We want a servo motor of our own in the catalogue. The buyers are small machine-tool builders and retrofit shops, who put one on each feed axis and replace it themselves when a machine stands still. Plan on 1,500 a year at a works cost under €450. It has to give 5.1 N m continuously at standstill and 24 N m for moments, with a top speed of 6,000 rpm, and it must creep smoothly at slow feeds. Belt drives pull on the shaft end with 500 N sideways at its middle, plus 150 N along it either way.

It bolts to the usual FF115 face: 95 mm pilot, four 9 mm holes on a 115 mm circle, M8 bolts put in from the motor's side. The shaft end is 19 mm by 40 mm with a 6 mm key and an M6 thread. Keep it within 280 mm behind the mounting face, 130 mm square apart from the connectors, and under 10 kg. The connectors may rise to 100 mm above the shaft axis. Coolant gets everywhere, so IP65, and IP64 at the shaft. The room is up to 40 °C. Bolted to its machine, the frame may reach 110 °C behind guards.

The buyers' drives give 530 V, 6.2 A steady and 29 A for moments. They want an analogue speed voltage (they rectify it themselves), three rotor-position signals 120 electrical degrees apart, and a contact that opens when the winding overheats. Their cables end in MIL-DTL-5015 size 20 plugs, 7-pin for power and 17-pin for signals. We're a winding and machining shop and buy in our castings and profiles. Our oven stops at 200 °C, and final assembly has hand tools and a small press but no soldering.

**Design reasoning**

**Torque from 6.2 A, speed from 530 V**

The drive fixes the winding. 5.1 N m from 6.2 A needs at least 0.82 N m per amp. I aim for 0.83, and the same constant gives 0.83 V per rad/s. At 6,000 rpm that is 520 V, just under the supply. So one constant serves both ends only from 0.823 to 0.844, and the top speed is for an unloaded shaft.

I take a six-pole rotor with magnets on its surface, inside an 18-slot stator. With 0.7 T in the gap, a 75 mm stack and a mean gap radius of 28.5 mm, 141 turns a phase give 4 × 141 × 0.7 × 0.075 × 0.0285 = 0.84, less 2% for skew. At 29 A that is 24 N m. Ferrite magnets would be cheaper, but they give roughly half the gap flux. The stack would double to 150 mm and the motor would reach 324 mm behind the face, against 280 allowed. Samarium-cobalt costs more and keeps its strength beside a hot winding, so the money goes there and has to be saved elsewhere.

The sheets are 0.5 mm M400-50A, stamped, 150 to a stack. Teeth 5 mm wide carry about 1.4 T. Nine equal coils of 47 turns each span three slots, which is one pole pitch, so there is one coil to learn and one coil side in each slot. The stack is skewed by 20 degrees, one whole slot pitch, to average out the cogging that would show at slow feed.

Two phases in series are 282 turns of about 0.285 m in 0.95 mm wire: 2.0 ohms cold, about 2.8 warm. At 6.2 A that is 107 W. I estimate another 40 W of iron and friction loss at 3,000 rpm and 90 W at 5,000.

**Getting the heat out of a sealed box**

A fan would help in free air, but with its cowl it needs some 35 mm, which takes the length to 284 mm, and it would breathe coolant. I leave it out and rely on fins and the machine behind the flange.

The frame between the end castings is therefore a heat path first. A cast frame would need draft: 1.5 degrees over 136 mm is 3.6 mm of wall to machine away. An extruded 6063-T6 section has none, brings its fins and screw lugs with it, and needs only sawing, boring, drilling, tapping and paint. That suits the cost aim.

The stator is shrunk in. Its sheets are 100.2 mm in a 100 H7 bore, 0.165 to 0.2 mm tight. At 180 °C, inside the oven's limit, the bore grows 0.37 mm and the stack drops in with 0.17 mm to spare. At a frame temperature of 100 °C aluminium has outgrown steel by 0.09 mm, so 0.07 mm of grip remains. I estimate that this holds 800 N m against 24, so there is no pin.

**A rotor for 6,000 rpm**

Eighteen arcs, 3 mm thick, are glued between ribs on a 50 mm keyed core. Each weighs 15 g and pulls outward with 0.015 × 0.0265 × 628² = 157 N. A 0.4 mm glass band takes that at about 15 MPa. A steel sleeve would heat up in the slot ripple; glass doesn't conduct. The band leaves 0.6 mm of running clearance. Brass plates close both ends and are drilled for balance.

The belt load sits 39 mm ahead of the front bearing's middle, and the bearings are 169 mm apart. The front one carries 500 × 208 / 169 = 615 N, the rear one 115 N. I choose a 6004 in front and a 6003 behind. With 250 N axial (150 N plus about 100 N of preload) the 6004 sees roughly 770 N; on a rating of 9.4 kN that is some 10,000 h at 3,000 rpm, with full belt load all the time.

The shaft is C45, turned and ground. Its highest nominal bending stress is about 26 MPa, in the 19.5 mm relief under the front bearing's rear edge. The 24 N m peak puts about 40 MPa on the key's side in the customer's hub.

Aluminium outgrows the shaft by about 0.15 mm between the bearings when hot, so only one bearing may be fixed. The front one is, by circlip, shoulder and a steel cap drawn up with three M5 screws from the flange face. The rear one slides against a wave washer.

**Bolts behind the flange**

The M8 bolts go in from the motor's side, so the front shield has a neck between flange and body. Its diagonal flats make room for the bolt heads, and four pads are milled square as seats. The same space takes the four M5 screws that hold shield to housing; a ball-ended driver reaches each through the mounting hole in front of it.

Both end castings and the lid are A356 in gravity dies. Pressure dies cost too much to spread over 1,500 sets a year, and sand castings would need thicker walls and more cutting. The neck needs four slides in its die, which I accept because it saves milling.

**Signals at 100 °C**

An encoder with converter electronics could supply the speed voltage, but the air shut in at the rear will be about as hot as the frame. A brushless tachogenerator is only windings and magnets. Three Hall latches read a six-pole ring on the shaft's tail; they are to stand 40 degrees apart, which is 120 electrical degrees, but aren't in the model yet. The board and the tachogenerator both turn for timing, and slots in the board let a driver reach the tachogenerator's clamp screws.

The rear housing carries all this, with the two receptacles upright on a pad. Phase leads and thermal-switch leads pass the bearing wall through separate grommets on opposite sides of the shaft. Since nobody solders at final assembly, the receptacles are wired on the bench and every electrical joint left for final assembly is a plug or a crimped contact that clicks in, apart from the earth lug, which has its own screw. The switch sits in an insulating pocket on the end winding and opens at 155 °C. It feels one phase, which can be idle at standstill, so the other two need their own.

For sealing, each spigot has an O-ring squeezed by 23%. The lid gasket is sponge, 1.2 mm thick, stopped at 0.8 mm by washers. Screws that lead into the sealed room have bonded seals. A lip seal with its spring side outward closes the shaft end.

**Building and mending it**

The stator goes into the hot housing. The front bearing is clamped into its shield on the bench, pressed onto the finished rotor with it, and the whole enters from the front. Then come the rear housing, phase socket, receptacles, tachogenerator, board and magnet hub. The motor is timed against its back-EMF before the lid closes. The shaft seal goes in near the end, so it can be renewed without opening the motor. The feedback is reached by taking off the lid, though a new board or tachogenerator has to be timed again.

**Check against the brief**

- Stall torque of 5.1 N m and peak of 24 N m: not shown, to be tested. 0.827 N m per amp gives 5.13 and 24.0, but on an assumed 0.7 T and without saturation; a field calculation must come first.
- 6,000 rpm: not shown, and with a free shaft only. 520 of 530 V leaves 2%, which cold magnets can use up; the buyers must be asked for more volts or less speed. The supply allows 5.1 N m up to about 5,300 rpm.
- Frame temperature: estimated at 100 °C at full torque up to 5,000 rpm if the machine takes its share of the heat; to be tested. In free air I expect only 4.2 N m at 3,000 rpm and 2.4 N m at 5,000.
- Smooth creep: open. The skew keeps a phase's voltage flat for 99 of its 120 degrees, so torque dips by about 9%; skew and magnet arc have to be reworked, then tested.
- Shaft loads: met on stress, as 3 × 26 MPa for the notch is 78 of the 250 or so that C45 bears in rotating bending; the bearing life is the estimate above.
- Length: met, 248.8 of 280 mm behind the face. Body: met, 116.8 of 130 mm wide over the nameplate rivets; the connector pad, 68 mm above the axis, counts with the connectors. Connectors: met, 90.8 of 100 mm above the axis.
- Mass: estimated at 8 kg, to be weighed.
- Mounting face, shaft end and connectors: met in size and kind. Drive signals: open until the latches and two more switches are drawn.
- IP65, and IP64 at the shaft: to be tested.
- Cost: not costed; quotes against €450 are due before release. The extrusion, gravity dies, single coil type and missing fan serve it.

Three more points stay open. M8 cap screws longer than 20 mm won't go in straight past the corner screws; I have to ask the buyers whether 20 mm will do. The power contacts bear 23 A without end, so 29 A is for seconds only, which the drives must enforce. The receptacles' bases stand 1 mm apart, which is tight for fingers on the plugs; a wider pad has to part them.

design.py (build123d, millimetres) builds the pieces and their assembly, and ends with product, the parts list, where each made piece names the folder of its shop programs. Its other words: bodies: what moves as one, the first standing still; joins: how the copies of a body hold; joints: a tree, each at 0 in the pose drawn; cables: drawn only; order: each copy with the way it comes from, and how far; show: about six seconds of the product at work; stands: false if it is held, hung or bolted down; mounted: what a wall, door or bench holds; in_place: wound, tied or threaded where it sits; carries: the load of its use; yearly: how many are made in a year; spec: the ratings, loads, sizes and flows of such a product; drives: what moves each axis; tools: tool points with their payload; tolerances: datums, sizes and fits that matter, by piece. Part 1 of 2:

FILE: design.py
"""Brushless servo motor, 115 mm frame: 6 poles, 18 slots, 5.1 N m at stall, 6,000 rpm at most, with tachogenerator and Hall latches.

Pieces are built along their own z, which points to the rear, with y up and x toward the nameplate.
A station (the sizes named ..._AT) is a distance behind the flange face.
"""
from functools import cache
from math import cos, radians, sin, tan

from build123d import *


# Frame
FRAME, CORNER_D = 115, 137
AXIS_HEIGHT = FRAME / 2
HOUSING_AT, REAR_AT, REAR_L = 51, 187, 52
HOUSING_L = REAR_AT - HOUSING_AT
REGISTER_D, REGISTER_L, REGISTER_PLAY = 102, 8, 0.05
SPIGOT_D, SPIGOT_L, SPIGOT_BORE = REGISTER_D - REGISTER_PLAY, 7, 94
O_RING_D, O_RING_CORD, O_GROOVE_D, O_GROOVE_W, O_GROOVE_FROM = 99, 1.5, 99.7, 2, 2
LEAD_IN = 0.5
SEALING_RING = (9, 5.7, 1)  # bonded seal for M5, whose steel ring takes the screw's load: outside, bore, thickness
CLEARANCE = {3: 3.4, 4: 4.5, 5: 5.5}
PITCH = {3: 0.5, 4: 0.7, 5: 0.8, 6: 1}

# Front shield; flange to IEC 60072 FF115
FLANGE, FLANGE_CORNER_D, FLANGE_T, FLANGE_DRAFT = 105, 138, 5.5, 2
PILOT_D, PILOT_H, RECESS_D, RECESS_DEPTH = 95, 3, 85, 1.5  # floor and seal lie behind the shaft's shoulder, clear of any hub
MOUNT_PCD, MOUNT_D = 115, 9
BOLT_PAD_W, BOLT_PAD_H, BOLT_SEAT_AT, BOLT_SEAT_FROM = 17, 1.7, 6.5, 48.5  # cast pads behind the flange, milled square for the M8 bolts
NECK_D, NECK_FLATS, NECK_SLOPE = 101.5, 93, 7.3  # across the cone and its diagonal flats, carried on to station 0
RIB_W, RIB_H, NECK_ROOT_R = 10, 1, 1
EAR_AT, EAR_STEP, EAR_SQUARE, EAR_FROM, RIM_AT = 43, 1, 105, 51.7, 45  # the pads are milled from EAR_FROM outward
CORNER_PCD = 127
CAP_PCD, CAP_BORE_D, CAP_SCREW_AT = 62, 9.2, 16
CAP_ANGLES = (90, 210, 330)
FRONT_WALL, HUB_AT, HUB_D, HUB_WEB, ROOM_D, CORE_DRAFT = 8, 27, 54, 15, 88, 3
SEAL_D = 35
SEAL_W, SEAL_STOP_D, SEAL_STOP_W, CLIP_ROOM_D = 7, 31, 1.5, 36
SEAL_TO = RECESS_DEPTH + SEAL_W

# Housing
SHELL_D, FINS, FIN_R = 115.5, ((15.5, 3), (25.5, 5), (35.5, 3)), 0.7  # a fin: from the middle of its side, width
LUG_W, LUG_ROOT_R = 13, 1.2
EXTRUDED_BORE, SHOULDER_BORE = 96, 98
LUG_THREAD, LUG_DRILL = 14, 18
PLATE_L, PLATE_H, PLATE_T, PLATE_R, PLATE_AT = 80, 56, 0.5, 1.5, 98
RIVET_SPAN, RIVET_HOLE, RIVET_DEPTH, PLATE_HOLE = 72, 2.2, 6, 2.8
RIVETS = [(along, up) for along in (-RIVET_SPAN / 2, RIVET_SPAN / 2) for up in (-FINS[1][0], FINS[1][0])]

# Rear housing, from its joint face
REAR_DRAFT, REAR_EDGE_R, PAD_EDGE_R = 0.6, 8, 2
PAD_W, PAD_TOP, PAD_FROM, PAD_TO, PAD_FOOT, PAD_FLANK, PAD_LEAN, PAD_ROOT_R = 80, 68, 5, 45, 42, 27, 6, 1.5
SOCKET_X, SOCKET_Z, SOCKET_HOLE = 19.5, 25, 29
REAR_WALL, REAR_ROOM, REAR_ROOM_D, ROOM_DRAFT = 6, 105, 128, 1.2
REAR_PCD, SPOT_D, SPOT_Z = 114, 10, 5
REAR_HUB_D, REAR_HUB_H, REAR_HUB_BACK, REAR_HUB_BORE, DISH_R = 46, 5, 12, 26, 1.5
NEST_D, NEST_BORE, NEST_TOP, NEST_FLOOR = 60, 49, 20, 17
POST_R, POST_D, PILLAR_ANGLES, CLEAT_ANGLES = 29.5, 8, (30, 150, 270), (90, 210, 330)
WEB_W, WEB_TOP, WEB_ANGLES = 11, 12, (0, 90, 180)
EARTH_POST, EARTH_POST_D, SOCKET_POST = (0, 42), 9, (46, 0)  # on two of the webs: for the earth lug and for the phase socket
GROMMET_R, GROMMET_HOLE, PHASE_GROMMET, THERMAL_GROMMET = 39, 10, 300, 120  # on opposite sides of the shaft
SMALL_THREAD, SMALL_DRILL, LID_THREAD, LID_DRILL = 8, 10.5, 11, 14
EARTH_THREAD, EARTH_DRILL, LUG_T, LOCK_T = 9, 11.5, 0.8, 0.5

# Lid and gaskets
LID_T, LID_WALL, LID_EDGE_R, LID_DRAFT = 9, 4, 1, 1.5
LID_SCREWS, LID_BOSS_D, LID_BORE_D, LID_SEAT = (100, 50), 14, 8, 4.6
GASKET_T, GASKET_GAP = 1, 0.8
SPONGE_T, SPACER_D, SPACER_HOLE = 1.2, 9, 8.8  # the lid gasket, and the M4 washers in it that stop its squeeze at a third
LID_AT = REAR_AT + REAR_L + GASKET_GAP
REAR_SHRINK = 2 * REAR_L * tan(radians(REAR_DRAFT))

# Receptacles to MIL-DTL-5015, shell size 20, thread 1 1/4-18 UNEF
BASE, BASE_T, BASE_HOLES, BARREL_D, BARREL_H, BARREL_PITCH = 38, 3, 29.4, 31.75, 22, 25.4 / 18
TAIL_BODY_D, TAIL_BODY_L, CUP_L = 28.5, 11, 19
BASE_Y = PAD_TOP + GASKET_GAP

# Stator
STACK_AT, SHEET, SHEETS, SLOTS, SKEW = 80, 0.5, 150, 18, 20
STACK_L, SLOT_PITCH = SHEET * SHEETS, 360 / SLOTS
STACK_END = STACK_AT + STACK_L
STATOR_D, STATOR_BORE, SHRINK_FIT = 100, 58, 0.2  # 0.165 to 0.2 tight in the H7 bore; 0.07 is left at 100 C, which holds over 800 N m
NOTCH_W, NOTCH_DEPTH = 3, 1.5
TOOTH_W, SLOT_MOUTH, TIP_R, SLOT_FROM, SLOT_TO, SLOT_CORNER = 5, 2.4, 29.8, 31, 43, 2
LINER_GAP, LINER_T, LINER_CUFF, WEDGE_T, WEDGE_LAP, VARNISH = 0.05, 0.25, 3, 0.35, 3.5, 0.02  # cuff and lap keep 3 mm of creepage to the iron
LINER_FROM, WEDGE_FROM, LINED = SLOT_FROM + 0.1, SLOT_FROM - 0.1, LINER_GAP + LINER_T + VARNISH
COILS, COIL_SPAN = SLOTS // 2, 3 * SLOT_PITCH
BUNDLE_W, BUNDLE_H, BUNDLE_OUT, BUNDLE_IN, RISE, KNEE_R = 5.2, 10.6, 44, 33.2, 7.5, 6.7
END_TURN = RISE + KNEE_R + BUNDLE_H / 2
FIRST_COIL = 10  # where the first coil leaves the rear of the stack, in degrees
PAPER_T, PAPER_OVER = 0.35, 7  # phase paper, and the degrees by which it runs past the overlap of two coils
SWITCH_D, SWITCH_H, POCKET_T, POCKET_L, SWITCH_COIL, SWITCH_ALONG = 9, 4, 0.5, 13, 1, 21  # the thermal switch, so many degrees along an end turn
SLEEVE_AT = HOUSING_AT + REGISTER_L + 0.5  # paper between the front end turns and the housing

# Rotor
SHAFT_TURN = 15
CORE_D, CORE_BORE, CORE_HOLE_D, CORE_HOLE_PCD, POLES = 50, 26, 7, 38, 6
MAGNET_T, MAGNET_L, MAGNET_ARC, MAGNET_ROWS, GLUE, BAND_T = 3, 24.6, 53, 3, 0.05, 0.4  # three rows leave 1.2 mm between the balance plates
MAGNET_D, ROW_PITCH, FIRST_POLE = CORE_D + 2 * MAGNET_T, STACK_L / MAGNET_ROWS, 180 / POLES  # the keyway lies between two poles
POLE_RIB_W, POLE_RIB_H, POLE_RIB_R = 2.8, 1, 0.25
CORE_KEY_W, CORE_KEY_H, CORE_KEY_L, CORE_KEYWAY_DEPTH, SHEET_KEYWAY_W, SHEET_KEYWAY_TO = 8, 7, 70, 4, 8.06, 16.3  # DIN 6885
CORE_KEY_AT = STACK_AT + (STACK_L - CORE_KEY_L) / 2
BALANCE_T, CORE_PRESS, JOURNAL_PRESS, KEY_PRESS, SLIP = 5, 0.04, 0.01, 0.03, 0.02
BAND_LAP = BALANCE_T - LEAD_IN  # the band runs on over both balance plates

# Bearings: bore, outside, width, over the inner ring
FRONT_BEARING, FRONT_BEARING_AT = (20, 42, 12, 27), 13
REAR_BEARING, REAR_BEARING_AT = (17, 35, 10, 22.8), 183
WAVE_GAP, WAVE_H, WAVE_W = 2, 2.2, 4
CAP_AT = FRONT_BEARING_AT + FRONT_BEARING[2]
WAVE_AT = REAR_BEARING_AT + REAR_BEARING[2]
CAP_D, CAP_T, CAP_NOSE, CAP_BORE, CAP_RELIEF = 74, 8, 3.5, 28, 1
CLIP_T, CLIP_GROOVE_D, CLIP_GROOVE_W = 1.2, 19, 1.3  # DIN 471 for 20

# Shaft; its end to IEC 60072 with a DIN 6885 keyway and a DIN 332 M6 centre
END_D, END_L, END_THREAD, END_DRILL, END_CENTRE_D = 19, 40, 16, 21, 7
KEY_W, KEY_L, KEYWAY_DEPTH = 6, 32, 3.5
TRACK_D, TRACK_TO = 19.9, 10  # the seal's hardened track, within 20 h11; the bearing passes over it freely
FRONT_BODY_D, COLLAR_D, COLLAR_L, REAR_BODY_D = 25, 30, 5, 22
TAIL_D, TAIL_AT, NUT_D, NUT_PITCH, NUT_H, SHAFT_TO = 12, 203, 10, 1, 8.4, 242
TAIL_KEY_W, TAIL_KEY_L, TAIL_KEY_AT, TAIL_KEYWAY_DEPTH, HUB_KEYWAY_TO = 4, 20, 207, 2.5, 7.8
RELIEF_W, RELIEF_DEPTH, THREAD_RELIEF_D, CENTRE_D = 2, 0.25, 8.5, 4

# Feedback
TACHO_D, TACHO_RIM, TACHO_CASE_D, TACHO_L, TACHO_BORE, TACHO_ROTOR_L = 52, 4, 47, 14, 30, 14
TACHO_AT = REAR_AT + NEST_FLOOR
PILLAR_L, CLEAT_T, CLEAT_GAP = 15, 3, 0.2
BOARD_AT, BOARD_T = REAR_AT + NEST_TOP + PILLAR_L, 1.6
BOARD_D, BOARD_BORE, BOARD_SLOT_W, ACCESS_W, BOARD_SWING = 70, 21, 3.2, 5, 5
HEADERS = {"Harness": (120, 6, 2), "Thermal": (180, 2, 1), "Tacho": (240, 2, 2)}  # angle on the board, pins in a row, rows
HEADER_R, PLUG_PITCH, HEADER_END, HEADER_SIDE, HEADER_H, PLUG_IN, PLUG_H = 27, 2, 3, 2, 5.6, 4, 9  # Harwin Datamate L-Tek
HALL_R, HALL_ANGLES = 16, (290, 330, 10)  # U, V, W: each 30 electrical degrees past the first side of a coil of its phase
COMM_AT = TAIL_AT + TACHO_ROTOR_L
COMM_D, COMM_SLEEVE_D, COMM_STEP_D, COMM_STEP_Z, COMM_MAGNET_T, COMM_DISC_T = 40, 18, 24, 9.5, 3, 3
COMM_FLAT = 10.5  # from the axis, opposite the keyway
COMM_L = COMM_STEP_Z + COMM_MAGNET_T + COMM_DISC_T
NUT_AT = COMM_AT + COMM_L
THREAD_AT = NUT_AT - 1.5

# Phase connector, which stands on edge beside the tachogenerator with its poles one behind another, and the leads
PHASE_X, PHASE_Y, PHASE_AT, PHASE_PITCH = 37, 5, REAR_AT + 22.5, 5.7  # the middle of the socket's mouth
PHASE_T, PHASE_W, PHASE_SOCKET_L, PHASE_PLUG_L, PHASE_NOSE, PHASE_EAR_T = 8, 19, 28, 14, 9, 4.5
LUG_OUT, LUG_H = 6.5, 9  # the upright barrel of the earth lug
POWER_LEAD, THERMAL_LEAD, SIGNAL_LEAD, BEND = 2.4, 1.8, 1, 3.1  # diameters, and the radius of a bend in diameters

UP = (Align.CENTER, Align.CENTER, Align.MIN)
DOWN = (Align.CENTER, Align.CENTER, Align.MAX)
OUT = (Align.MIN, Align.CENTER)


def polar(r, angle):
    return r * cos(radians(angle)), r * sin(radians(angle))


def slope(angle):
    return tan(radians(angle))


def corners(pcd):
    return [polar(pcd / 2, 45 + 90 * k) for k in range(4)]


def grid(width, height):
    return [(x, y) for x in (-width / 2, width / 2) for y in (-height / 2, height / 2)]


def turned(points, rounds=()):
    """Half a section about z from (diameter, z) points; rounds: (index of a point, radius)."""
    with BuildSketch() as half:
        Polygon(*[(d / 2, z) for d, z in points], align=None)
        for index, radius in rounds:
            fillet(half.vertices().sort_by_distance((points[index][0] / 2, points[index][1]))[0], radius)
    return Plane.XZ * half.sketch


def clipped_square(side, corner_d, blend=0):
    with BuildSketch() as outline:
        Rectangle(side, side)
        Circle(corner_d / 2, mode=Mode.INTERSECT)
        if blend:
            fillet(outline.vertices(), blend)
    return outline.sketch


def tapped(d, thread, drill):
    """The room of a blind tapped hole that runs along +z from its mouth."""
    core = d - PITCH[d]
    with BuildPart() as room:
        revolve(turned([(0, 0), (d, 0), (d, thread), (core, thread), (core, drill), (0, drill + core / 2 * slope(20))]), Axis.Z)
    return room.part


def spigot_outline(face, way):
    """The outside of a spigot with its O-ring groove, from the joint face at z = face toward way."""
    steps = [(SPIGOT_D, 0), (SPIGOT_D, O_GROOVE_FROM), (O_GROOVE_D, O_GROOVE_FROM), (O_GROOVE_D, O_GROOVE_FROM + O_GROOVE_W),
             (SPIGOT_D, O_GROOVE_FROM + O_GROOVE_W), (SPIGOT_D, SPIGOT_L - LEAD_IN), (SPIGOT_D - 2 * LEAD_IN, SPIGOT_L)]
    return [(d, face + way * z) for d, z in steps]


# ---------------------------------------------------------------- castings and housing

def hub_pocket(inset):
    """One of the three pockets between the front hub and the neck, drawn in by inset."""
    with BuildSketch() as pocket:
        Circle(ROOM_D / 2 - 0.5 - inset)
        Circle(HUB_D / 2 + inset, mode=Mode.SUBTRACT)
        with PolarLocations(0, 3, CAP_ANGLES[0]):
            Rectangle(ROOM_D, HUB_WEB + 2 * inset, align=OUT, mode=Mode.SUBTRACT)
        fillet(pocket.vertices(), 5 - inset)
    return pocket.faces().sort_by(Axis.Y)[-2:].sort_by(Axis.X)[-1]


@cache
def front_room():
    """What the steel core leaves hollow in the front shield."""
    depth = HUB_AT - FRONT_WALL
    with BuildPart() as pocket:
        loft([Pos(0, 0, FRONT_WALL) * hub_pocket(depth * slope(CORE_DRAFT)), Pos(0, 0, HUB_AT) * hub_pocket(0)], ruled=True)
        fillet(pocket.faces().sort_by(Axis.Z)[0].edges(), 2)
    with BuildPart() as room:
        end = HOUSING_AT + SPIGOT_L
        revolve(turned([(0, HUB_AT), (ROOM_D, HUB_AT), (SPIGOT_BORE, end), (0, end)]), Axis.Z)
        with PolarLocations(0, 3):
            add(pocket.part)
    return room.part


@cache
def front_skin():
    """Flange, neck and ear plate of the front shield, solid."""
    grow = 2 * RIM_AT * slope(NECK_SLOPE)
    with BuildPart() as neck:
        Cone(NECK_D / 2, (NECK_D + grow) / 2, RIM_AT, align=UP)
        with BuildSketch():
            Rectangle(NECK_FLATS, NECK_FLATS, rotation=45)
        extrude(amount=RIM_AT, taper=-NECK_SLOPE, mode=Mode.INTERSECT)
        top = NECK_D / 2 + RIB_H
        for side in range(4):
            with BuildSketch(Plane.XZ.rotated((0, 0, 90 * side))):
                Polygon((top - 8, 1), (top + slope(NECK_SLOPE), 1), (top + grow / 2, RIM_AT), (top - 8, RIM_AT), align=None)
            extrude(amount=RIB_W / 2, both=True)
        extrude(clipped_square(FLANGE, FLANGE_CORNER_D), 1, mode=Mode.SUBTRACT)
    with BuildPart() as flange:
        root = FLANGE_T + (FLANGE_CORNER_D - ROOM_D) / 2 * slope(FLANGE_DRAFT)
        revolve(turned([(0, 0), (FLANGE_CORNER_D, 0), (FLANGE_CORNER_D, FLANGE_T), (ROOM_D, root), (0, root)]), Axis.Z)
        Box(FLANGE, FLANGE, 2 * root, align=UP, mode=Mode.INTERSECT)
    with BuildPart() as bolt_pad:
        with BuildSketch():
            Polygon((ROOM_D / 2, -BOLT_PAD_W / 2 - 0.5), (MOUNT_PCD / 2, -BOLT_PAD_W / 2), (MOUNT_PCD / 2, BOLT_PAD_W / 2), (ROOM_D / 2, BOLT_PAD_W / 2 + 0.5), align=None)
            with Locations((MOUNT_PCD / 2, 0)):
                Circle(BOLT_PAD_W / 2)
        extrude(amount=2 * root)
        revolve(turned([(0, 1), (FLANGE_CORNER_D, 1), (FLANGE_CORNER_D, FLANGE_T + BOLT_PAD_H), (ROOM_D, root + BOLT_PAD_H), (0, root + BOLT_PAD_H)]), Axis.Z, mode=Mode.INTERSECT)
    with BuildPart() as ears:
        with BuildSketch(Plane.XY.offset(EAR_AT + EAR_STEP)):
            Rectangle(EAR_SQUARE, EAR_SQUARE)
        with BuildSketch(Plane.XY.offset(RIM_AT)):
            Rectangle(FRAME, FRAME)
        loft(ruled=True)
        with Locations((0, 0, EAR_AT)):
            Box(EAR_SQUARE, EAR_SQUARE, EAR_STEP, align=UP)
        with Locations((0, 0, RIM_AT)):
            Box(FRAME, FRAME, HOUSING_AT - RIM_AT, align=UP)
        Cylinder(CORNER_D / 2, HOUSING_AT, align=UP, mode=Mode.INTERSECT)
    with BuildPart() as skin:
        add(flange.part)
        add(neck.part)
        fillet([edge for edge in skin.edges(Select.NEW) if max(abs(edge.center().X), abs(edge.center().Y)) < FLANGE / 2 - 0.2], NECK_ROOT_R)
        add(ears.part)
        with PolarLocations(0, 4, 45):
            add(bolt_pad.part)
    return skin.part


def front_bore():
    """Seal bore, its stop, room for the circlip and the bearing seat, from the floor of the recess."""
    seat = FRONT_BEARING[1]
    return [(SEAL_D + 2 * LEAD_IN, RECESS_DEPTH), (SEAL_D, RECESS_DEPTH + LEAD_IN), (SEAL_D, SEAL_TO), (SEAL_STOP_D, SEAL_TO), (SEAL_STOP_D, SEAL_TO + SEAL_STOP_W),
            (CLIP_ROOM_D, SEAL_TO + SEAL_STOP_W), (CLIP_ROOM_D, FRONT_BEARING_AT), (seat, FRONT_BEARING_AT), (seat, HUB_AT - LEAD_IN), (seat + 2 * LEAD_IN, HUB_AT)]


def make_front_shield():
    with BuildPart() as shield:
        add(front_skin())
        chamfer(shield.faces().sort_by(Axis.Z)[0].edges(), LEAD_IN)
        revolve(turned([(RECESS_D, 0), (RECESS_D, -PILOT_H), (PILOT_D - 2 * LEAD_IN, -PILOT_H), (PILOT_D, LEAD_IN - PILOT_H), (PILOT_D, 0)]), Axis.Z)
        revolve(turned([(0, HOUSING_AT), *spigot_outline(HOUSING_AT, 1), (0, HOUSING_AT + SPIGOT_L)]), Axis.Z)
        add(front_room(), mode=Mode.SUBTRACT)
        revolve(turned([(0, 0), (RECESS_D, 0), (RECESS_D, RECESS_DEPTH), *front_bore(), (0, HUB_AT)]), Axis.Z, mode=Mode.SUBTRACT)
        with BuildSketch(Plane.XY.offset(EAR_AT)):
            with PolarLocations(EAR_FROM, 4, 45):
                Rectangle(FRAME / 4, FRAME / 2, align=OUT)
        extrude(amount=-4, mode=Mode.SUBTRACT)
        with BuildSketch(Plane.XY.offset(BOLT_SEAT_AT)):
            with PolarLocations(BOLT_SEAT_FROM, 4, 45):
                Rectangle(FRAME / 4, FRAME / 4, align=OUT)
        extrude(amount=4, mode=Mode.SUBTRACT)
        with Locations(*corners(MOUNT_PCD)):
            Cylinder(MOUNT_D / 2, 2 * FLANGE_T, align=UP, mode=Mode.SUBTRACT)
        with Locations(*[(x, y, EAR_AT) for x, y in corners(CORNER_PCD)]):
            Cylinder(CLEARANCE[5] / 2, HOUSING_AT - EAR_AT, align=UP, mode=Mode.SUBTRACT)
        with Locations(*[polar(CAP_PCD / 2, angle) for angle in CAP_ANGLES]):
            Cylinder(CAP_BORE_D / 2, CAP_SCREW_AT, align=UP, mode=Mode.SUBTRACT)
            Cylinder(CLEARANCE[5] / 2, HUB_AT, align=UP, mode=Mode.SUBTRACT)
    return shield.part


@cache
def housing_profile():
    """The extruded section: a round shell, six fins a side and a lug at each corner."""
    with BuildSketch() as profile:
        Circle(SHELL_D / 2)
        for offset, width in FINS:
            with Locations((0, offset), (0, -offset)):
                RectangleRounded(FRAME, width, FIN_R)
            with Locations((offset, 0), (-offset, 0)):
                RectangleRounded(width, FRAME, FIN_R)
        with PolarLocations(0, 2, 45, 180):
            Rectangle(2 * CORNER_D, LUG_W)
        Rectangle(FRAME, FRAME, mode=Mode.INTERSECT)
        Circle(CORNER_D / 2, mode=Mode.INTERSECT)
        flank = FINS[2][0] + FINS[2][1] / 2
        root = flank + LUG_W / 2 / sin(radians(45))
        fillet([v for v in profile.vertices() if abs(max(abs(v.X), abs(v.Y)) - root) < 0.01 and abs(min(abs(v.X), abs(v.Y)) - flank) < 0.01], LUG_ROOT_R)
    return profile.sketch


def housing_bore():
    """A register at each end, and between them the stator's seat with its shoulder."""
    shoulder, mouth = STACK_AT - HOUSING_AT, REGISTER_D + 2 * LEAD_IN
    return [(mouth, 0), (REGISTER_D, 2 * LEAD_IN), (REGISTER_D, REGISTER_L), (SHOULDER_BORE, REGISTER_L), (SHOULDER_BORE, shoulder), (STATOR_D, shoulder),
            (STATOR_D, HOUSING_L - REGISTER_L - 2), (REGISTER_D, HOUSING_L - REGISTER_L), (REGISTER_D, HOUSING_L - 2 * LEAD_IN), (mouth, HOUSING_L)]


def make_housing():
    lug_hole = tapped(5, LUG_THREAD, LUG_DRILL)
    with BuildPart() as housing:
        extrude(housing_profile(), HOUSING_L, dir=(0, 0, 1))
        revolve(turned([(0, 0), *housing_bore(), (0, HOUSING_L)]), Axis.Z, mode=Mode.SUBTRACT)
        with Locations(*corners(CORNER_PCD)):
            add(lug_hole, mode=Mode.SUBTRACT)
        with Locations(*[(x, y, HOUSING_L) for x, y in corners(REAR_PCD)]):
            add(lug_hole, rotation=(180, 0, 0), mode=Mode.SUBTRACT)
        with Locations(*[Location((FRAME / 2, up, PLATE_AT - HOUSING_AT + along), (0, -90, 0)) for along, up in RIVETS]):
            Cylinder(RIVET_HOLE / 2, RIVET_DEPTH, align=UP, mode=Mode.SUBTRACT)
    return housing.part


def rear_mouth(inset=0):
    """The opening of the rear housing with the four bosses of the lid screws, drawn in by inset."""
    with BuildSketch() as mouth:
        add(clipped_square(REAR_ROOM - 2 * inset, REAR_ROOM_D - 2 * inset))
        for x, y in grid(*LID_SCREWS):
            with Locations((x + (5 if x > 0 else -5), y)):
                SlotCenterToCenter(10, LID_BOSS_D + 2 * inset, mode=Mode.SUBTRACT)
        fillet(mouth.vertices(), 2.2 - inset)
    return mouth.sketch


def rear_outline(shrink=REAR_SHRINK):
    """The outline of the rear housing, drawn in by its draft; gasket and lid share that of the open end."""
    return clipped_square(FRAME - shrink, CORNER_D - shrink, REAR_EDGE_R)


@cache
def rear_skin(top=PAD_TOP):
    """The rear housing with its connector pad, solid."""
    with BuildPart() as skin:
        loft([rear_outline(0), Pos(0, 0, REAR_L) * rear_outline()], ruled=True)
        for y in (PAD_FOOT, top):
            with BuildSketch(Plane.XZ.offset(-y)):
                with Locations((0, (PAD_FROM + PAD_TO) / 2)):
                    RectangleRounded(PAD_W + 2 * (PAD_TOP - y) * slope(PAD_FLANK), PAD_TO - PAD_FROM + 2 * (PAD_TOP - y) * slope(PAD_LEAN), PAD_EDGE_R)
        loft(ruled=True)
        fillet(skin.edges(Select.NEW), PAD_ROOT_R)
    return skin.part


@cache
def rear_room():
    """What the steel core leaves hollow in the rear housing: all but the nest of the tachogenerator, its posts and three webs."""
    with BuildPart() as room:
        loft([Pos(0, 0, REAR_WALL) * rear_mouth((REAR_L - REAR_WALL) * slope(ROOM_DRAFT)), Pos(0, 0, REAR_L) * rear_mouth()], ruled=True)
        foot = 2 * (NEST_TOP - REAR_WALL) * slope(CORE_DRAFT)
        revolve(turned([(0, REAR_WALL), (NEST_D + foot, REAR_WALL), (NEST_D, NEST_TOP), (NEST_BORE, NEST_TOP), (NEST_BORE - 1, REAR_HUB_BACK), (0, REAR_HUB_BACK)], [(4, 1.5)]), Axis.Z, mode=Mode.SUBTRACT)
        with Locations(*[(*polar(POST_R, angle), REAR_WALL) for angle in PILLAR_ANGLES + CLEAT_ANGLES]):
            Cone((POST_D + foot) / 2, POST_D / 2, NEST_TOP - REAR_WALL, align=UP, mode=Mode.SUBTRACT)
        with BuildSketch(Plane.XY.offset(REAR_WALL)):
            with Locations(*[Location(polar(NEST_D / 2 - 3, angle), angle) for angle in WEB_ANGLES]):
                Rectangle(FRAME / 2, WEB_W + 1, align=OUT)
        extrude(amount=WEB_TOP - REAR_WALL, taper=CORE_DRAFT, mode=Mode.SUBTRACT)
        with Locations((*EARTH_POST, REAR_WALL)):
            Cone((EARTH_POST_D + foot) / 2, EARTH_POST_D / 2, NEST_TOP - REAR_WALL, align=UP, mode=Mode.SUBTRACT)
        with BuildSketch(Plane.XY.offset(REAR_WALL)):
            with Locations((SOCKET_POST[0] + 5, SOCKET_POST[1])):
                SlotCenterToCenter(10, POST_D + foot)
        extrude(amount=NEST_TOP - REAR_WALL, taper=CORE_DRAFT, mode=Mode.SUBTRACT)
        fillet([edge for floor in room.faces().group_by(Axis.Z)[0] for edge in floor.edges()], 1)
    return room.part


def rear_bore():
    """The sliding seat of the rear bearing with the floor for the wave washer."""
    seat, floor = REAR_BEARING[1], WAVE_AT + WAVE_GAP - REAR_AT
    return [(seat + 2 * LEAD_IN, -REAR_HUB_H), (seat, LEAD_IN - REAR_HUB_H), (seat, floor), (REAR_HUB_BORE, floor), (REAR_HUB_BORE, REAR_HUB_BACK)]


def rear_front_face():
    """The milled dish inside the spigot: down to the bearing wall and up to the hub."""
    return [(SPIGOT_BORE, -SPIGOT_L), (SPIGOT_BORE, 0), (REAR_HUB_D, 0), (REAR_HUB_D, -REAR_HUB_H)]


def grommet_places():
    return [polar(GROMMET_R, angle) for angle in (PHASE_GROMMET, THERMAL_GROMMET)]


def base_screws():
    """Where the screws of both receptacles stand on the pad, as (x, z)."""
    return [(side * SOCKET_X + x, SOCKET_Z + z) for side in (1, -1) for x, z in grid(BASE_HOLES, BASE_HOLES)]


def make_rear_housing():
    small_hole, lid_hole, earth_hole = tapped(3, SMALL_THREAD, SMALL_DRILL), tapped(4, LID_THREAD, LID_DRILL), tapped(4, EARTH_THREAD, EARTH_DRILL)
    with BuildPart() as rear:
        add(rear_skin())
        revolve(turned([(0, 1), (SPIGOT_D, 1), *spigot_outline(0, -1)[1:], *rear_front_face(), (0, -REAR_HUB_H)], [(9, DISH_R), (10, DISH_R)]), Axis.Z)
        add(rear_room(), mode=Mode.SUBTRACT)
        revolve(turned([(0, -REAR_HUB_H), *rear_bore(), (0, REAR_HUB_BACK)]), Axis.Z, mode=Mode.SUBTRACT)
        revolve(turned([(0, NEST_FLOOR), (TACHO_D, NEST_FLOOR), (TACHO_D, NEST_TOP - LEAD_IN), (TACHO_D + 2 * LEAD_IN, NEST_TOP), (0, NEST_TOP)]), Axis.Z, mode=Mode.SUBTRACT)
        with Locations(*corners(REAR_PCD)):
            Cylinder(CLEARANCE[5] / 2, REAR_WALL, align=UP, mode=Mode.SUBTRACT)
            with Locations((0, 0, SPOT_Z)):
                Cylinder(SPOT_D / 2, REAR_WALL - SPOT_Z + 1, align=UP, mode=Mode.SUBTRACT)
        with Locations(*grommet_places()):
            Cylinder(GROMMET_HOLE / 2, REAR_WALL, align=UP, mode=Mode.SUBTRACT)
        with Locations(*[(*polar(POST_R, angle), NEST_TOP) for angle in PILLAR_ANGLES + CLEAT_ANGLES]):
            add(small_hole, rotation=(180, 0, 0), mode=Mode.SUBTRACT)
        with Locations((*EARTH_POST, NEST_TOP), (*SOCKET_POST, NEST_TOP)):
            add(earth_hole, rotation=(180, 0, 0), mode=Mode.SUBTRACT)
        with Locations(*[(x, y, REAR_L) for x, y in grid(*LID_SCREWS)]):
            add(lid_hole, rotation=(180, 0, 0), mode=Mode.SUBTRACT)
        with Locations(*[Location((side * SOCKET_X, PAD_TOP, SOCKET_Z), (90, 0, 0)) for side in (1, -1)]):
            Cylinder(SOCKET_HOLE / 2, PAD_TOP - REAR_ROOM / 2 + 2, align=UP, mode=Mode.SUBTRACT)
        with Locations(*[Location((x, PAD_TOP, z), (90, 0, 0)) for x, z in base_screws()]):
            add(small_hole, mode=Mode.SUBTRACT)
    return rear.part


@cache
def lid_body():
    """The dished lid before it is drilled."""
    depth, lean = LID_T - LID_WALL, 2 * LID_T * slope(LID_DRAFT)
    with BuildPart() as lid:
        loft([rear_outline(), Pos(0, 0, LID_T) * rear_outline(REAR_SHRINK + lean)], ruled=True)
        fillet(lid.faces().sort_by(Axis.Z)[-1].edges(), LID_EDGE_R)
        loft([rear_mouth(), Pos(0, 0, depth) * rear_mouth(depth * slope(2 * CORE_DRAFT))], ruled=True, mode=Mode.SUBTRACT)
        fillet(lid.faces().filter_by(Plane.XY).sort_by(Axis.Z)[1].edges(), 1.5)
    return lid.part


def make_lid():
    with BuildPart() as lid:
        add(lid_body())
        with Locations(*[(x, y, LID_T) for x, y in grid(*LID_SCREWS)]):
            CounterBoreHole(CLEARANCE[4] / 2, LID_BORE_D / 2, LID_T - LID_SEAT)
    return lid.part


def make_lid_gasket():
    with BuildPart() as gasket:
        with BuildSketch():
            add(rear_outline())
            add(rear_mouth(), mode=Mode.SUBTRACT)
            with Locations(*grid(*LID_SCREWS)):
                Circle(SPACER_HOLE / 2, mode=Mode.SUBTRACT)
        extrude(amount=SPONGE_T)
    return gasket.part


def make_nameplate():
    with BuildPart() as plate:
        with BuildSketch():
            RectangleRounded(PLATE_L, PLATE_H, PLATE_R)
            with Locations(*RIVETS):
                Circle(PLATE_HOLE / 2, mode=Mode.SUBTRACT)
        extrude(amount=PLATE_T)
    return plate.part


def cap_outside():
    nose, back = FRONT_BEARING[1] - 0.1, CAP_NOSE + CAP_T
    return [(nose - 2 * LEAD_IN, 0), (nose, LEAD_IN), (nose, CAP_NOSE), (CAP_D - 2 * LEAD_IN, CAP_NOSE), (CAP_D, CAP_NOSE + LEAD_IN), (CAP_D, back - LEAD_IN), (CAP_D - 2 * LEAD_IN, back)]


def cap_inside():
    return [(CLIP_ROOM_D, 0), (CLIP_ROOM_D, CAP_RELIEF), (CAP_BORE, CAP_RELIEF), (CAP_BORE, CAP_NOSE + CAP_T)]


def make_bearing_cap():
    """Clamps the front bearing's outer ring."""
    with BuildPart() as cap:
        revolve(turned(cap_outside() + cap_inside()[::-1]), Axis.Z)
        with Locations(*[polar(CAP_PCD / 2, angle) for angle in CAP_ANGLES]):
            Hole(5 / 2)
    return cap.part


# ---------------------------------------------------------------- stator

def slot_side(x, inset=0):
    """Half the width of a slot at x from the axis, between teeth with parallel flanks."""
    return x * slope(SLOT_PITCH / 2) - (TOOTH_W / 2 + inset) / cos(radians(SLOT_PITCH / 2))


def slot_outline():
    """One slot, on the x axis, as (x, y) or (x, y, corner radius)."""
    half = [(STATOR_BORE / 2 - 1, SLOT_MOUTH / 2), (TIP_R, SLOT_MOUTH / 2), (SLOT_FROM, slot_side(SLOT_FROM)), (SLOT_TO, slot_side(SLOT_TO), SLOT_CORNER)]
    return [(x, -y, *r) for x, y, *r in half] + half[::-1]


def rounded_polygon(points):
    with BuildSketch() as shape:
        Polygon(*[p[:2] for p in points], align=None)
        for x, y, radius in [p for p in points if len(p) > 2]:
            fillet(shape.vertices().sort_by_distance((x, y))[0], radius)
    return shape.sketch


def slot_fill(inset, start, nose=None, narrow=0):
    """What lies in a slot from x = start to its bottom, inset from its walls, and by narrow more at its start."""
    end, corner, nose = SLOT_TO - inset, SLOT_CORNER - inset, (nose,) if nose else ()
    front, back = slot_side(start, inset + narrow), slot_side(end, inset)
    return rounded_polygon([(start, -front, *nose), (end, -back, corner), (end, back, corner), (start, front, *nose)])


def skewed(section, length):
    """A section drawn along the skewed slot, evenly to both sides of the stack's middle."""
    twist = SKEW * length / STACK_L
    start = Pos(0, 0, -length / 2) * Rot(0, 0, -twist / 2) * section.face()
    return Solid.extrude_linear_with_rotation(start, (0, 0, -length / 2), (0, 0, length), twist)


def sheet_turn(station):
    """How far the skew turns the sheet at a station."""
    return FIRST_COIL + SKEW * (station - STACK_END) / STACK_L


def make_stator_lamination():
    """The notch behind one tooth guides the skew, and clocks the stack in the fixture that lowers it into the housing."""
    slot = rounded_polygon(slot_outline())
    with BuildPart() as sheet:
        with BuildSketch():
            Circle((STATOR_D + SHRINK_FIT) / 2)
            Circle(STATOR_BORE / 2, mode=Mode.SUBTRACT)
            with PolarLocations(0, SLOTS):
                add(slot, mode=Mode.SUBTRACT)
            with PolarLocations(STATOR_D / 2, 1, SLOT_PITCH / 2):
                Rectangle(2 * NOTCH_DEPTH, NOTCH_W, mode=Mode.SUBTRACT)
        extrude(amount=SHEET)
    return sheet.part


def make_slot_liner():
    with BuildSketch() as section:
        add(slot_fill(LINER_GAP, LINER_FROM))
        add(slot_fill(LINER_GAP + LINER_T, SLOT_FROM - 1), mode=Mode.SUBTRACT)
    with BuildPart() as liner:
        add(skewed(section.sketch, STACK_L + 2 * LINER_CUFF))
    return liner.part


def make_slot_wedge():
    """A formed channel that closes the slot; its legs lie inside the liner's."""
    with BuildSketch() as section:
        add(slot_fill(LINED, WEDGE_FROM))
        add(slot_fill(LINED + WEDGE_T, WEDGE_FROM + WEDGE_T), mode=Mode.SUBTRACT)
        with Locations((LINER_FROM + WEDGE_LAP, 0)):
            Rectangle(SLOT_TO, SLOT_TO, align=OUT, mode=Mode.SUBTRACT)
    with BuildPart() as wedge:
        add(skewed(section.sketch, STACK_L + 2 * LINER_CUFF))
    return wedge.part


def bundle_radius(angle):
    """An end turn runs from the outer tier to the inner one, so that the coils overlap like roof tiles."""
    return BUNDLE_OUT + (BUNDLE_IN - BUNDLE_OUT) * angle / COIL_SPAN


def make_coil():
    """47 turns of 0.95 mm wire over three slots, its middle on the x axis, drawn as their bundle."""
    side = slot_fill(LINED, WEDGE_FROM + WEDGE_T + VARNISH, nose=1, narrow=1.5 * WEDGE_T)
    length = STACK_L + 2 * LINER_CUFF
    bundle = rounded_polygon([(x * BUNDLE_W / 2, y * BUNDLE_H / 2, 2) for x, y in ((-1, -1), (1, -1), (1, 1), (-1, 1))])
    first, last = (KNEE_R / radians(r) for r in (BUNDLE_OUT, BUNDLE_IN))
    knee = [(1 - cos(radians(tilt)), sin(radians(tilt)), tilt) for tilt in (0, 30, 60, 90)]
    way = [(first * f, h, tilt) for f, h, tilt in knee] + [(first + (COIL_SPAN - first - last) * k / 6, 1, 90) for k in range(1, 6)]
    way += [(COIL_SPAN - last * f, h, 180 - tilt) for f, h, tilt in knee[::-1]]
    sections = [Rot(0, 0, angle) * Pos(bundle_radius(angle), 0, RISE + KNEE_R * h) * Rot(-tilt, 0, 0) * bundle for angle, h, tilt in way]
    with BuildPart() as end_turn:
        loft(sections)
        for angle in (0, COIL_SPAN):
            loft([Rot(0, 0, angle + SKEW * LINER_CUFF / STACK_L) * Pos(0, 0, LINER_CUFF) * side, Rot(0, 0, angle) * Pos(bundle_radius(angle), 0, RISE) * bundle], ruled=True)
    rear_end = Rot(0, 0, (SKEW - COIL_SPAN) / 2) * Pos(0, 0, STACK_L / 2) * end_turn.part
    with BuildPart() as coil:
        add([Rot(0, 0, angle) * skewed(side, length) for angle in (-COIL_SPAN / 2, COIL_SPAN / 2)])
        add([rear_end, Rot(180, 0, 0) * rear_end])
    return coil.part


def make_lacing():
    """A hitch of flat tape round two end turns where they cross, from the face of the stack."""
    outer, inner = bundle_radius(SLOT_PITCH / 2) + BUNDLE_W / 2, bundle_radius(COIL_SPAN - SLOT_PITCH / 2) - BUNDLE_W / 2
    with BuildPart() as hitch:
        with BuildSketch(Plane.XZ):
            with Locations(((outer + inner) / 2, RISE + KNEE_R)):
                RectangleRounded(outer - inner + 1, BUNDLE_H + 1, 2.5)
                RectangleRounded(outer - inner + 0.1, BUNDLE_H + 0.1, 2.05, mode=Mode.SUBTRACT)
        extrude(amount=0.6, both=True)
    return hitch.part


def make_phase_paper():
    """Lies on the inner of two end turns, all along where they overlap, from the face of the stack; the outer coil starts on the x axis."""
    marks = ((-PAPER_OVER, 0.2), (SLOT_PITCH / 2, 0.2), (SLOT_PITCH + PAPER_OVER, 1.6))  # angle, and lift over the inner coil, whose knee stands out
    inner, outer = ([polar(bundle_radius(angle + 2 * SLOT_PITCH) + BUNDLE_W / 2 + lift + out, angle) for angle, lift in marks] for out in (0, PAPER_T))
    with BuildPart() as paper:
        with BuildSketch(Plane.XY.offset(END_TURN)):
            with BuildLine():
                ThreePointArc(*inner)
                Line(inner[-1], outer[-1])
                ThreePointArc(*outer[::-1])
                Line(outer[0], inner[0])
            make_face()
        extrude(amount=BUNDLE_H, dir=(0, 0, -1))
    return paper.part


def make_thermal_switch():
    with BuildPart() as capsule:
        Cylinder(SWITCH_D / 2, SWITCH_H, align=UP)
        fillet(capsule.edges().filter_by(GeomType.CIRCLE), 1)
    return capsule.part


def make_switch_pocket():
    """A second insulation round the thermal switch and the start of its leads, open toward y."""
    with BuildPart() as pocket:
        with BuildSketch(Plane.XZ.offset(SWITCH_D / 2 + POCKET_T)):
            with Locations((0, SWITCH_H / 2 + POCKET_T)):
                RectangleRounded(SWITCH_D + 2 * POCKET_T, SWITCH_H + 2 * POCKET_T, 1 + POCKET_T)
        extrude(amount=-POCKET_L)
        with BuildSketch(Plane.XZ.offset(SWITCH_D / 2)):
            with Locations((0, SWITCH_H / 2 + POCKET_T)):
                RectangleRounded(SWITCH_D + 2 * VARNISH, SWITCH_H + 2 * VARNISH, 1)
        extrude(amount=-POCKET_L, mode=Mode.SUBTRACT)
    return pocket.part


# ---------------------------------------------------------------- rotor

def shaft_outline():
    """The shaft from its driving end to its tail, as (diameter, station). The end's square shoulder lies in the flange face, behind a grinding relief"""
    end, front, core, rear, tail = END_D + JOURNAL_PRESS, FRONT_BEARING[0] + JOURNAL_PRESS, CORE_BORE + CORE_PRESS, REAR_BEARING[0] + JOURNAL_PRESS, TAIL_D - SLIP
    collar, core_end, groove = STACK_AT - BALANCE_T, STACK_END + BALANCE_T + 2, FRONT_BEARING_AT - CLIP_GROOVE_W
    c, w, under = LEAD_IN, RELIEF_W, 2 * RELIEF_DEPTH
    return [(END_D - 4 * c, -END_L), (end, 2 * c - END_L), (end, -w), (end - under, -w), (end - under, 0), (TRACK_D, 0), (TRACK_D, TRACK_TO), (front, TRACK_TO),
            (front, groove), (CLIP_GROOVE_D, groove), (CLIP_GROOVE_D, FRONT_BEARING_AT), (front, FRONT_BEARING_AT),
            (front, CAP_AT - w), (front - under, CAP_AT - w), (front - under, CAP_AT), (FRONT_BODY_D, CAP_AT),
            (FRONT_BODY_D, collar - COLLAR_L - 2.5), (COLLAR_D, collar - COLLAR_L), (COLLAR_D, collar),
            (core - under, collar), (core - under, collar + w), (core, collar + w), (core, core_end - 1), (REAR_BODY_D, core_end + 3), (REAR_BODY_D, REAR_BEARING_AT),
            (rear - under, REAR_BEARING_AT), (rear - under, REAR_BEARING_AT + w), (rear, REAR_BEARING_AT + w), (rear, TAIL_AT - c), (rear - 2 * c, TAIL_AT),
            (tail - under, TAIL_AT), (tail - under, TAIL_AT + w), (tail, TAIL_AT + w), (tail, THREAD_AT - c), (tail - 2 * c, THREAD_AT),
            (THREAD_RELIEF_D, THREAD_AT), (THREAD_RELIEF_D, THREAD_AT + w), (NUT_D, THREAD_AT + w), (NUT_D, SHAFT_TO - 0.8), (NUT_D - 1.6, SHAFT_TO)]


def make_shaft():
    with BuildPart() as shaft:
        revolve(turned([(0, -END_L), *shaft_outline(), (CENTRE_D, SHAFT_TO), (0, SHAFT_TO - CENTRE_D / 2 / slope(30))]), Axis.Z)
        with Locations((0, 0, -END_L)):
            add(tapped(6, END_THREAD, END_DRILL), mode=Mode.SUBTRACT)
            Cone(END_CENTRE_D / 2, 0, END_CENTRE_D / 2 / slope(30), align=UP, mode=Mode.SUBTRACT)
        with BuildSketch(Plane.YZ.offset(END_D / 2 - KEYWAY_DEPTH)):
            with Locations((0, -END_L)):
                SlotOverall(2 * KEY_L, KEY_W - KEY_PRESS, rotation=90)
        extrude(amount=KEY_W, mode=Mode.SUBTRACT)
        with BuildSketch(Plane.YZ.offset(CORE_BORE / 2 - CORE_KEYWAY_DEPTH)):
            with Locations((0, CORE_KEY_AT + CORE_KEY_L / 2)):
                SlotOverall(CORE_KEY_L, CORE_KEY_W - KEY_PRESS, rotation=90)
        extrude(amount=CORE_KEY_H, mode=Mode.SUBTRACT)
        with BuildSketch(Plane.YZ.offset(TAIL_D / 2 - TAIL_KEYWAY_DEPTH)):
            with Locations((0, TAIL_KEY_AT + TAIL_KEY_L / 2)):
                SlotOverall(TAIL_KEY_L, TAIL_KEY_W, rotation=90)
        extrude(amount=TAIL_KEY_W, mode=Mode.SUBTRACT)
    return shaft.part


def make_key(width, height, length, square_end=False):
    """A DIN 6885 parallel key that lies along z from 0, on the plane x = 0."""
    with BuildPart() as key:
        with BuildSketch(Plane.YZ):
            with Locations((0, length / 2)):
                SlotOverall(length, width, rotation=90)
            if square_end:
                Rectangle(width, length / 2, align=(Align.CENTER, Align.MIN))
        extrude(amount=height)
        chamfer(key.faces().sort_by(Axis.X)[-1].edges(), 0.3)
    return key.part


def core_outline():
    """Ribs between the poles set the magnets to the keyway."""
    with BuildSketch() as outline:
        Circle(CORE_D / 2)
        with PolarLocations(0, POLES):
            Rectangle(CORE_D / 2 + POLE_RIB_H, POLE_RIB_W, align=OUT)
        fillet(outline.vertices(), POLE_RIB_R)
    return outline.sketch


def make_rotor_lamination():
    with BuildPart() as sheet:
        with BuildSketch():
            add(core_outline())
            Circle(CORE_BORE / 2, mode=Mode.SUBTRACT)
            Rectangle(SHEET_KEYWAY_TO, SHEET_KEYWAY_W, align=OUT, mode=Mode.SUBTRACT)
            with PolarLocations(CORE_HOLE_PCD / 2, POLES, FIRST_POLE):
                Circle(CORE_HOLE_D / 2, mode=Mode.SUBTRACT)
        extrude(amount=SHEET)
    return sheet.part


def make_magnet():
    with BuildPart() as magnet:
        revolve(Rot(0, 0, -MAGNET_ARC / 2) * turned([(CORE_D + 2 * GLUE, 0), (MAGNET_D, 0), (MAGNET_D, MAGNET_L), (CORE_D + 2 * GLUE, MAGNET_L)]), Axis.Z, MAGNET_ARC)
    return magnet.part


def make_ring(outside, bore, length):
    with BuildPart() as ring:
        Cylinder(outside / 2, length, align=UP)
        Hole(bore / 2)
    return ring.part


def make_balance_plate():
    """Its face is drilled as each rotor needs; those holes are left out."""
    with BuildPart() as plate:
        add(make_ring(MAGNET_D, CORE_BORE, BALANCE_T))
        chamfer(plate.edges().filter_by(GeomType.CIRCLE), LEAD_IN)
    return plate.part


def make_inner_ring(bore, outside, width, over):
    with BuildPart() as ring:
        add(make_ring(over, bore, width))
        chamfer(ring.edges().filter_by(GeomType.CIRCLE).group_by(SortBy.RADIUS)[0], 0.3)
        with Locations((0, 0, width / 2)):
            Torus((bore + outside) / 4, (outside - bore) / 8 + 0.02, mode=Mode.SUBTRACT)
    return ring.part


def make_outer_ring(bore, outside, width, over):
    """The outer ring with both shields, which lie below its faces, and one ring for the balls."""
    race = outside - 0.3 * (outside - bore)
    with BuildPart() as ring:
        add(make_ring(outside, race, width))
        chamfer(ring.edges().filter_by(GeomType.CIRCLE).group_by(SortBy.RADIUS)[-1], 0.3)
        with Locations((0, 0, 0.3)):
            add(make_ring(race, over + 0.1, width - 0.6))
        with Locations((0, 0, width / 2)):
            Torus((bore + outside) / 4, (outside - bore) / 8)
    return ring.part


def make_circlip():
    with BuildPart() as clip:
        with BuildSketch():
            with Locations((-0.6, 0)):
                Circle(CLIP_GROOVE_D / 2 + 2)
            with Locations((11.5, 2.6), (11.5, -2.6)):
                RectangleRounded(4.4, 3.8, 1.2)
                Circle(1, mode=Mode.SUBTRACT)
            Circle(CLIP_GROOVE_D / 2, mode=Mode.SUBTRACT)
            Rectangle(20, 1.4, align=OUT, mode=Mode.SUBTRACT)
        extrude(amount=CLIP_T)
    return clip.part


def make_wave_washer():
    """Three waves of 0.4 mm strip; it is 3.2 high when free, and is drawn nearly as fitted."""
    strip, outside = 0.4, REAR_BEARING[1] - 0.8
    bore = outside - 2 * WAVE_W
    height = lambda angle: (WAVE_H - strip) * (1 - cos(radians(3 * angle))) / 2
    section = turned([(bore, 0), (outside, 0), (outside, strip), (bore, strip)])
    with BuildPart() as wave:
        loft([Rot(0, 0, angle) * Pos(0, 0, height(angle)) * section for angle in range(0, 121, 10)])
    with BuildPart() as washer:
        with PolarLocations(0, 3):
            add(wave.part)
    return washer.part

def make_shaft_seal():
    """Lip seal with its garter spring toward the outside, and grease between its two lips; the lips are drawn nearly as fitted, the outside as pressed in."""
    shaft = TRACK_D
    with BuildPart() as seal:
        revolve(turned([(SEAL_D, 0.3), (SEAL_D, SEAL_W - 0.5), (SEAL_D - 1, SEAL_W), (shaft - 0.1, SEAL_W), (shaft - 0.1, SEAL_W - 0.4), (shaft + 2, 5.6), (shaft + 2, 4), (shaft - 0.3, 2.2), (shaft + 1.4, 0.6),
                        (26, 0.6), (26, 1.2), (24.6, 1.6), (24.6, 3.6), (25.5, 5.5), (31, 5.5), (31.5, 0), (SEAL_D - 0.6, 0)]), Axis.Z)
        with Locations((0, 0, 2.4)):
            Torus(12.8, 0.8)
    return seal.part


def make_o_ring():
    with BuildPart() as ring:
        Torus((O_RING_D + O_RING_CORD) / 2, O_RING_CORD / 2)
    return ring.part


# ---------------------------------------------------------------- feedback and wiring

def keyed_bore():
    with BuildSketch() as bore:
        Circle(TAIL_D / 2)
        Rectangle(HUB_KEYWAY_TO, TAIL_KEY_W, align=OUT)
    return bore.sketch


def make_tacho_stator():
    """The wound and potted stator in its case, with a rim for servo cleats; z = 0 is the rim's seat."""
    rim = TACHO_D - 2 * SLIP
    with BuildPart() as stator:
        revolve(turned([(TACHO_BORE, 0), (TACHO_BORE + 2, 0), (TACHO_BORE + 2, -3), (TACHO_CASE_D - 2, -3), (TACHO_CASE_D - 2, 0), (rim - 0.6, 0), (rim, 0.3), (rim, TACHO_RIM),
                        (TACHO_CASE_D, TACHO_RIM), (TACHO_CASE_D, TACHO_L), (TACHO_BORE + 2, TACHO_L), (TACHO_BORE + 2, TACHO_L - 2), (TACHO_BORE, TACHO_L - 2)], [(2, 1), (3, 1), (9, 0.8)]), Axis.Z)
    return stator.part


def make_tacho_rotor():
    with BuildPart() as rotor:
        Cylinder(TACHO_BORE / 2 - 0.5, TACHO_ROTOR_L, align=UP)
        chamfer(rotor.edges().filter_by(GeomType.CIRCLE), LEAD_IN)
        extrude(keyed_bore(), TACHO_ROTOR_L, mode=Mode.SUBTRACT)
    return rotor.part


def make_cleat():
    """Servo cleat: its toe bears on the tachogenerator's rim, and its heel stays just clear of the post."""
    toe = POST_R - TACHO_D / 2
    with BuildPart() as cleat:
        add(make_ring(11, 3.2, CLEAT_T))
        with Locations((0.3 - toe, 0)):
            Box(5, 12, NEST_FLOOR + TACHO_RIM - NEST_TOP - CLEAT_GAP, align=(Align.MAX, Align.CENTER, Align.MIN), mode=Mode.SUBTRACT)
    return cleat.part


def make_pillar():
    with BuildPart() as pillar:
        with BuildSketch():
            RegularPolygon(5.5 / 2, 6, major_radius=False, rotation=30)
        extrude(amount=PILLAR_L)
        Cylinder(1.5, 6, align=DOWN)
        with Locations((0, 0, PILLAR_L)):
            Hole(1.5, 8)
    return pillar.part


def hub_outside():
    step, disc, c = COMM_STEP_D - 2 * GLUE, COMM_STEP_Z + COMM_MAGNET_T, LEAD_IN
    return [(COMM_SLEEVE_D - 2 * c, 0), (COMM_SLEEVE_D, c), (COMM_SLEEVE_D, COMM_STEP_Z), (step - 2 * c, COMM_STEP_Z), (step, COMM_STEP_Z + c), (step, disc),
            (COMM_D, disc), (COMM_D, COMM_L - c), (COMM_D - 2 * c, COMM_L)]


def make_commutation_hub():
    """Carries the six-pole ring over the Hall latches, and is its back iron; its flat sets the ring's poles to the keyway."""
    with BuildPart() as hub:
        revolve(turned([(0, 0), *hub_outside(), (0, COMM_L)]), Axis.Z)
        extrude(keyed_bore(), COMM_L, mode=Mode.SUBTRACT)
        Cone(TAIL_D / 2 + LEAD_IN, TAIL_D / 2, LEAD_IN, align=UP, mode=Mode.SUBTRACT)
        with Locations((-COMM_FLAT, 0, COMM_STEP_Z)):
            Box(COMM_STEP_D, COMM_STEP_D, COMM_MAGNET_T, align=(Align.MAX, Align.CENTER, Align.MIN), mode=Mode.SUBTRACT)
    return hub.part


def make_commutation_magnet():
    """Two poles meet at the middle of its flat, as two of the rotor's do at the keyway."""
    with BuildSketch() as bore:
        Circle(COMM_STEP_D / 2)
        with Locations((-COMM_FLAT - GLUE, 0)):
            Rectangle(COMM_D, COMM_D, align=OUT, mode=Mode.INTERSECT)
    with BuildPart() as ring:
        Cylinder(COMM_D / 2, COMM_MAGNET_T, align=UP)
        extrude(bore.sketch, COMM_MAGNET_T, mode=Mode.SUBTRACT)
    return ring.part


def board_outline():
    with BuildSketch() as outline:
        Circle(BOARD_D / 2)
        Circle(BOARD_BORE / 2, mode=Mode.SUBTRACT)
        for angles, width in ((PILLAR_ANGLES, BOARD_SLOT_W), (CLEAT_ANGLES, ACCESS_W)):
            for angle in angles:
                with BuildLine(mode=Mode.PRIVATE) as swing:
                    CenterArc((0, 0), POST_R, angle - BOARD_SWING, 2 * BOARD_SWING)
                SlotArc(swing.wire(), width, mode=Mode.SUBTRACT)
    return outline.sketch


def make_hall_board():
    """Three slots let it turn for timing, and three wider ones let a driver through to the tachogenerator's cleats."""
    with BuildPart() as board:
        extrude(board_outline(), BOARD_T)
    return board.part


def header_pins(name):
    """The pins of a header in the order of their numbers, as (outward, across) from its middle."""
    _, count, rows = HEADERS[name]
    return [(PLUG_PITCH * ((rows - 1) / 2 - row), PLUG_PITCH * (k - (count - 1) / 2)) for row in range(rows) for k in range(count)]


def header_outline(name, end, side):
    _, count, rows = HEADERS[name]
    with BuildSketch() as outline:
        Rectangle(PLUG_PITCH * (rows - 1) + 2 * side, PLUG_PITCH * (count - 1) + 2 * end)
    return outline.sketch


def plug_section(name):
    """Across a plug, with the cut corner that keys it."""
    with BuildSketch() as section:
        add(header_outline(name, HEADER_END - 1.5, HEADER_SIDE - 0.8))
        chamfer(section.vertices().group_by(Axis.X)[0].sort_by(Axis.Y)[0], 0.8)
    return section.sketch


def make_header(name):
    """An upright header; z = 0 is the board. Its two latches are left out."""
    with BuildPart() as header:
        extrude(header_outline(name, HEADER_END, HEADER_SIDE), HEADER_H)
        extrude(Pos(0, 0, HEADER_H - PLUG_IN) * plug_section(name), PLUG_IN, mode=Mode.SUBTRACT)
    return header.part


def make_plug(name):
    with BuildPart() as plug:
        extrude(Pos(0, 0, HEADER_H - PLUG_IN) * plug_section(name), PLUG_IN)
        extrude(Pos(0, 0, HEADER_H) * header_outline(name, HEADER_END - 1, HEADER_SIDE - 0.4), PLUG_H - HEADER_H)
    return plug.part


def phase_nose():
    """Across the three shrouded poles of the phase plug, at the socket's mouth; the cut corners of the first key it."""
    with BuildSketch() as nose:
        with GridLocations(0, PHASE_PITCH, 1, 3):
            Rectangle(PHASE_PITCH - 1, PHASE_PITCH - 1)
        chamfer(nose.vertices().group_by(Axis.Y)[0], 1.2)
    return Plane.XZ * nose.sketch


def make_phase_socket():
    """Takes the crimped ends of the winding's three leads. Its mouth is at y = 0 and faces y; a bushed ear holds it on its post."""
    with BuildPart() as socket:
        Box(PHASE_T, PHASE_SOCKET_L, PHASE_W, align=(Align.CENTER, Align.MAX, Align.CENTER))
        extrude(phase_nose(), PHASE_NOSE, dir=(0, -1, 0), mode=Mode.SUBTRACT)
        with BuildSketch(Plane.XY.offset(REAR_AT + NEST_TOP - PHASE_AT)):
            with Locations((SOCKET_POST[0] - PHASE_X, SOCKET_POST[1] - PHASE_Y)):
                Circle(POST_D / 2)
                Rectangle(SOCKET_POST[0] - PHASE_X - PHASE_T / 2, POST_D, align=(Align.MAX, Align.CENTER))
                Circle(CLEARANCE[4] / 2, mode=Mode.SUBTRACT)
        extrude(amount=PHASE_EAR_T)
    return socket.part


def make_phase_plug():
    """Ends the power receptacle's three leads. Its latch faces the lid, and is drawn without its hook."""
    with BuildPart() as plug:
        Box(PHASE_T, PHASE_PLUG_L, PHASE_W, align=(Align.CENTER, Align.MIN, Align.CENTER))
        extrude(phase_nose(), PHASE_NOSE, dir=(0, -1, 0))
        with Locations((0, 2, PHASE_W / 2)):
            Box(3, 3, 1, align=UP)
        with Locations((0, 2, PHASE_W / 2 + 1)):
            Box(3, PHASE_PLUG_L, 1, align=UP)
    return plug.part


POWER_PINS = {name: polar(7.5, 90 + 60 * k) for k, name in enumerate("ABCDEF")} | {"G": (0, 0)}
FEEDBACK_PINS = [polar(9.5, 90 + 360 * (k + 0.5) / 11) for k in range(11)] + [polar(4.9, 90 - 72 * k) for k in range(5)] + [(0, 0)]


def base_outline():
    with BuildSketch() as outline:
        RectangleRounded(BASE, BASE, 3)
        with Locations(*grid(BASE_HOLES, BASE_HOLES)):
            Circle(1.6, mode=Mode.SUBTRACT)
    return outline.sketch


def make_receptacle(pins, pin_d):
    """MS3102 box receptacle on z = 0, with pins above and solder cups below."""
    root, insert = BARREL_D - 1.4, BARREL_H - 14
    thread = []  # the coupling thread, as rings
    for k in range(11):
        z = BASE_T + 1.5 + k * BARREL_PITCH
        thread += [(root, z), (BARREL_D, z + 0.42 * BARREL_PITCH), (BARREL_D, z + 0.58 * BARREL_PITCH)]
    with BuildPart() as receptacle:
        extrude(base_outline(), BASE_T)
        revolve(turned([(0, -TAIL_BODY_L), (TAIL_BODY_D, -TAIL_BODY_L), (TAIL_BODY_D, 1), (root, 1), *thread, (root, BASE_T + 1.5 + 11 * BARREL_PITCH),
                        (root, BARREL_H - 0.4), (root - 0.8, BARREL_H), (27.5, BARREL_H), (27.5, insert), (0, insert)]), Axis.Z)
        with Locations((0, 13.2, insert)):
            Box(2, 2, 11, align=UP)
        with Locations(*[(x, y, -CUP_L) for x, y in pins]):
            Cylinder(pin_d / 2, CUP_L + insert + 9, align=UP)
            Cylinder(pin_d / 2 + 0.5, CUP_L - TAIL_BODY_L, align=UP)
    return receptacle.part


def make_receptacle_gasket():
    with BuildPart() as gasket:
        extrude(base_outline(), GASKET_T)
        Hole(SOCKET_HOLE / 2)
    return gasket.part
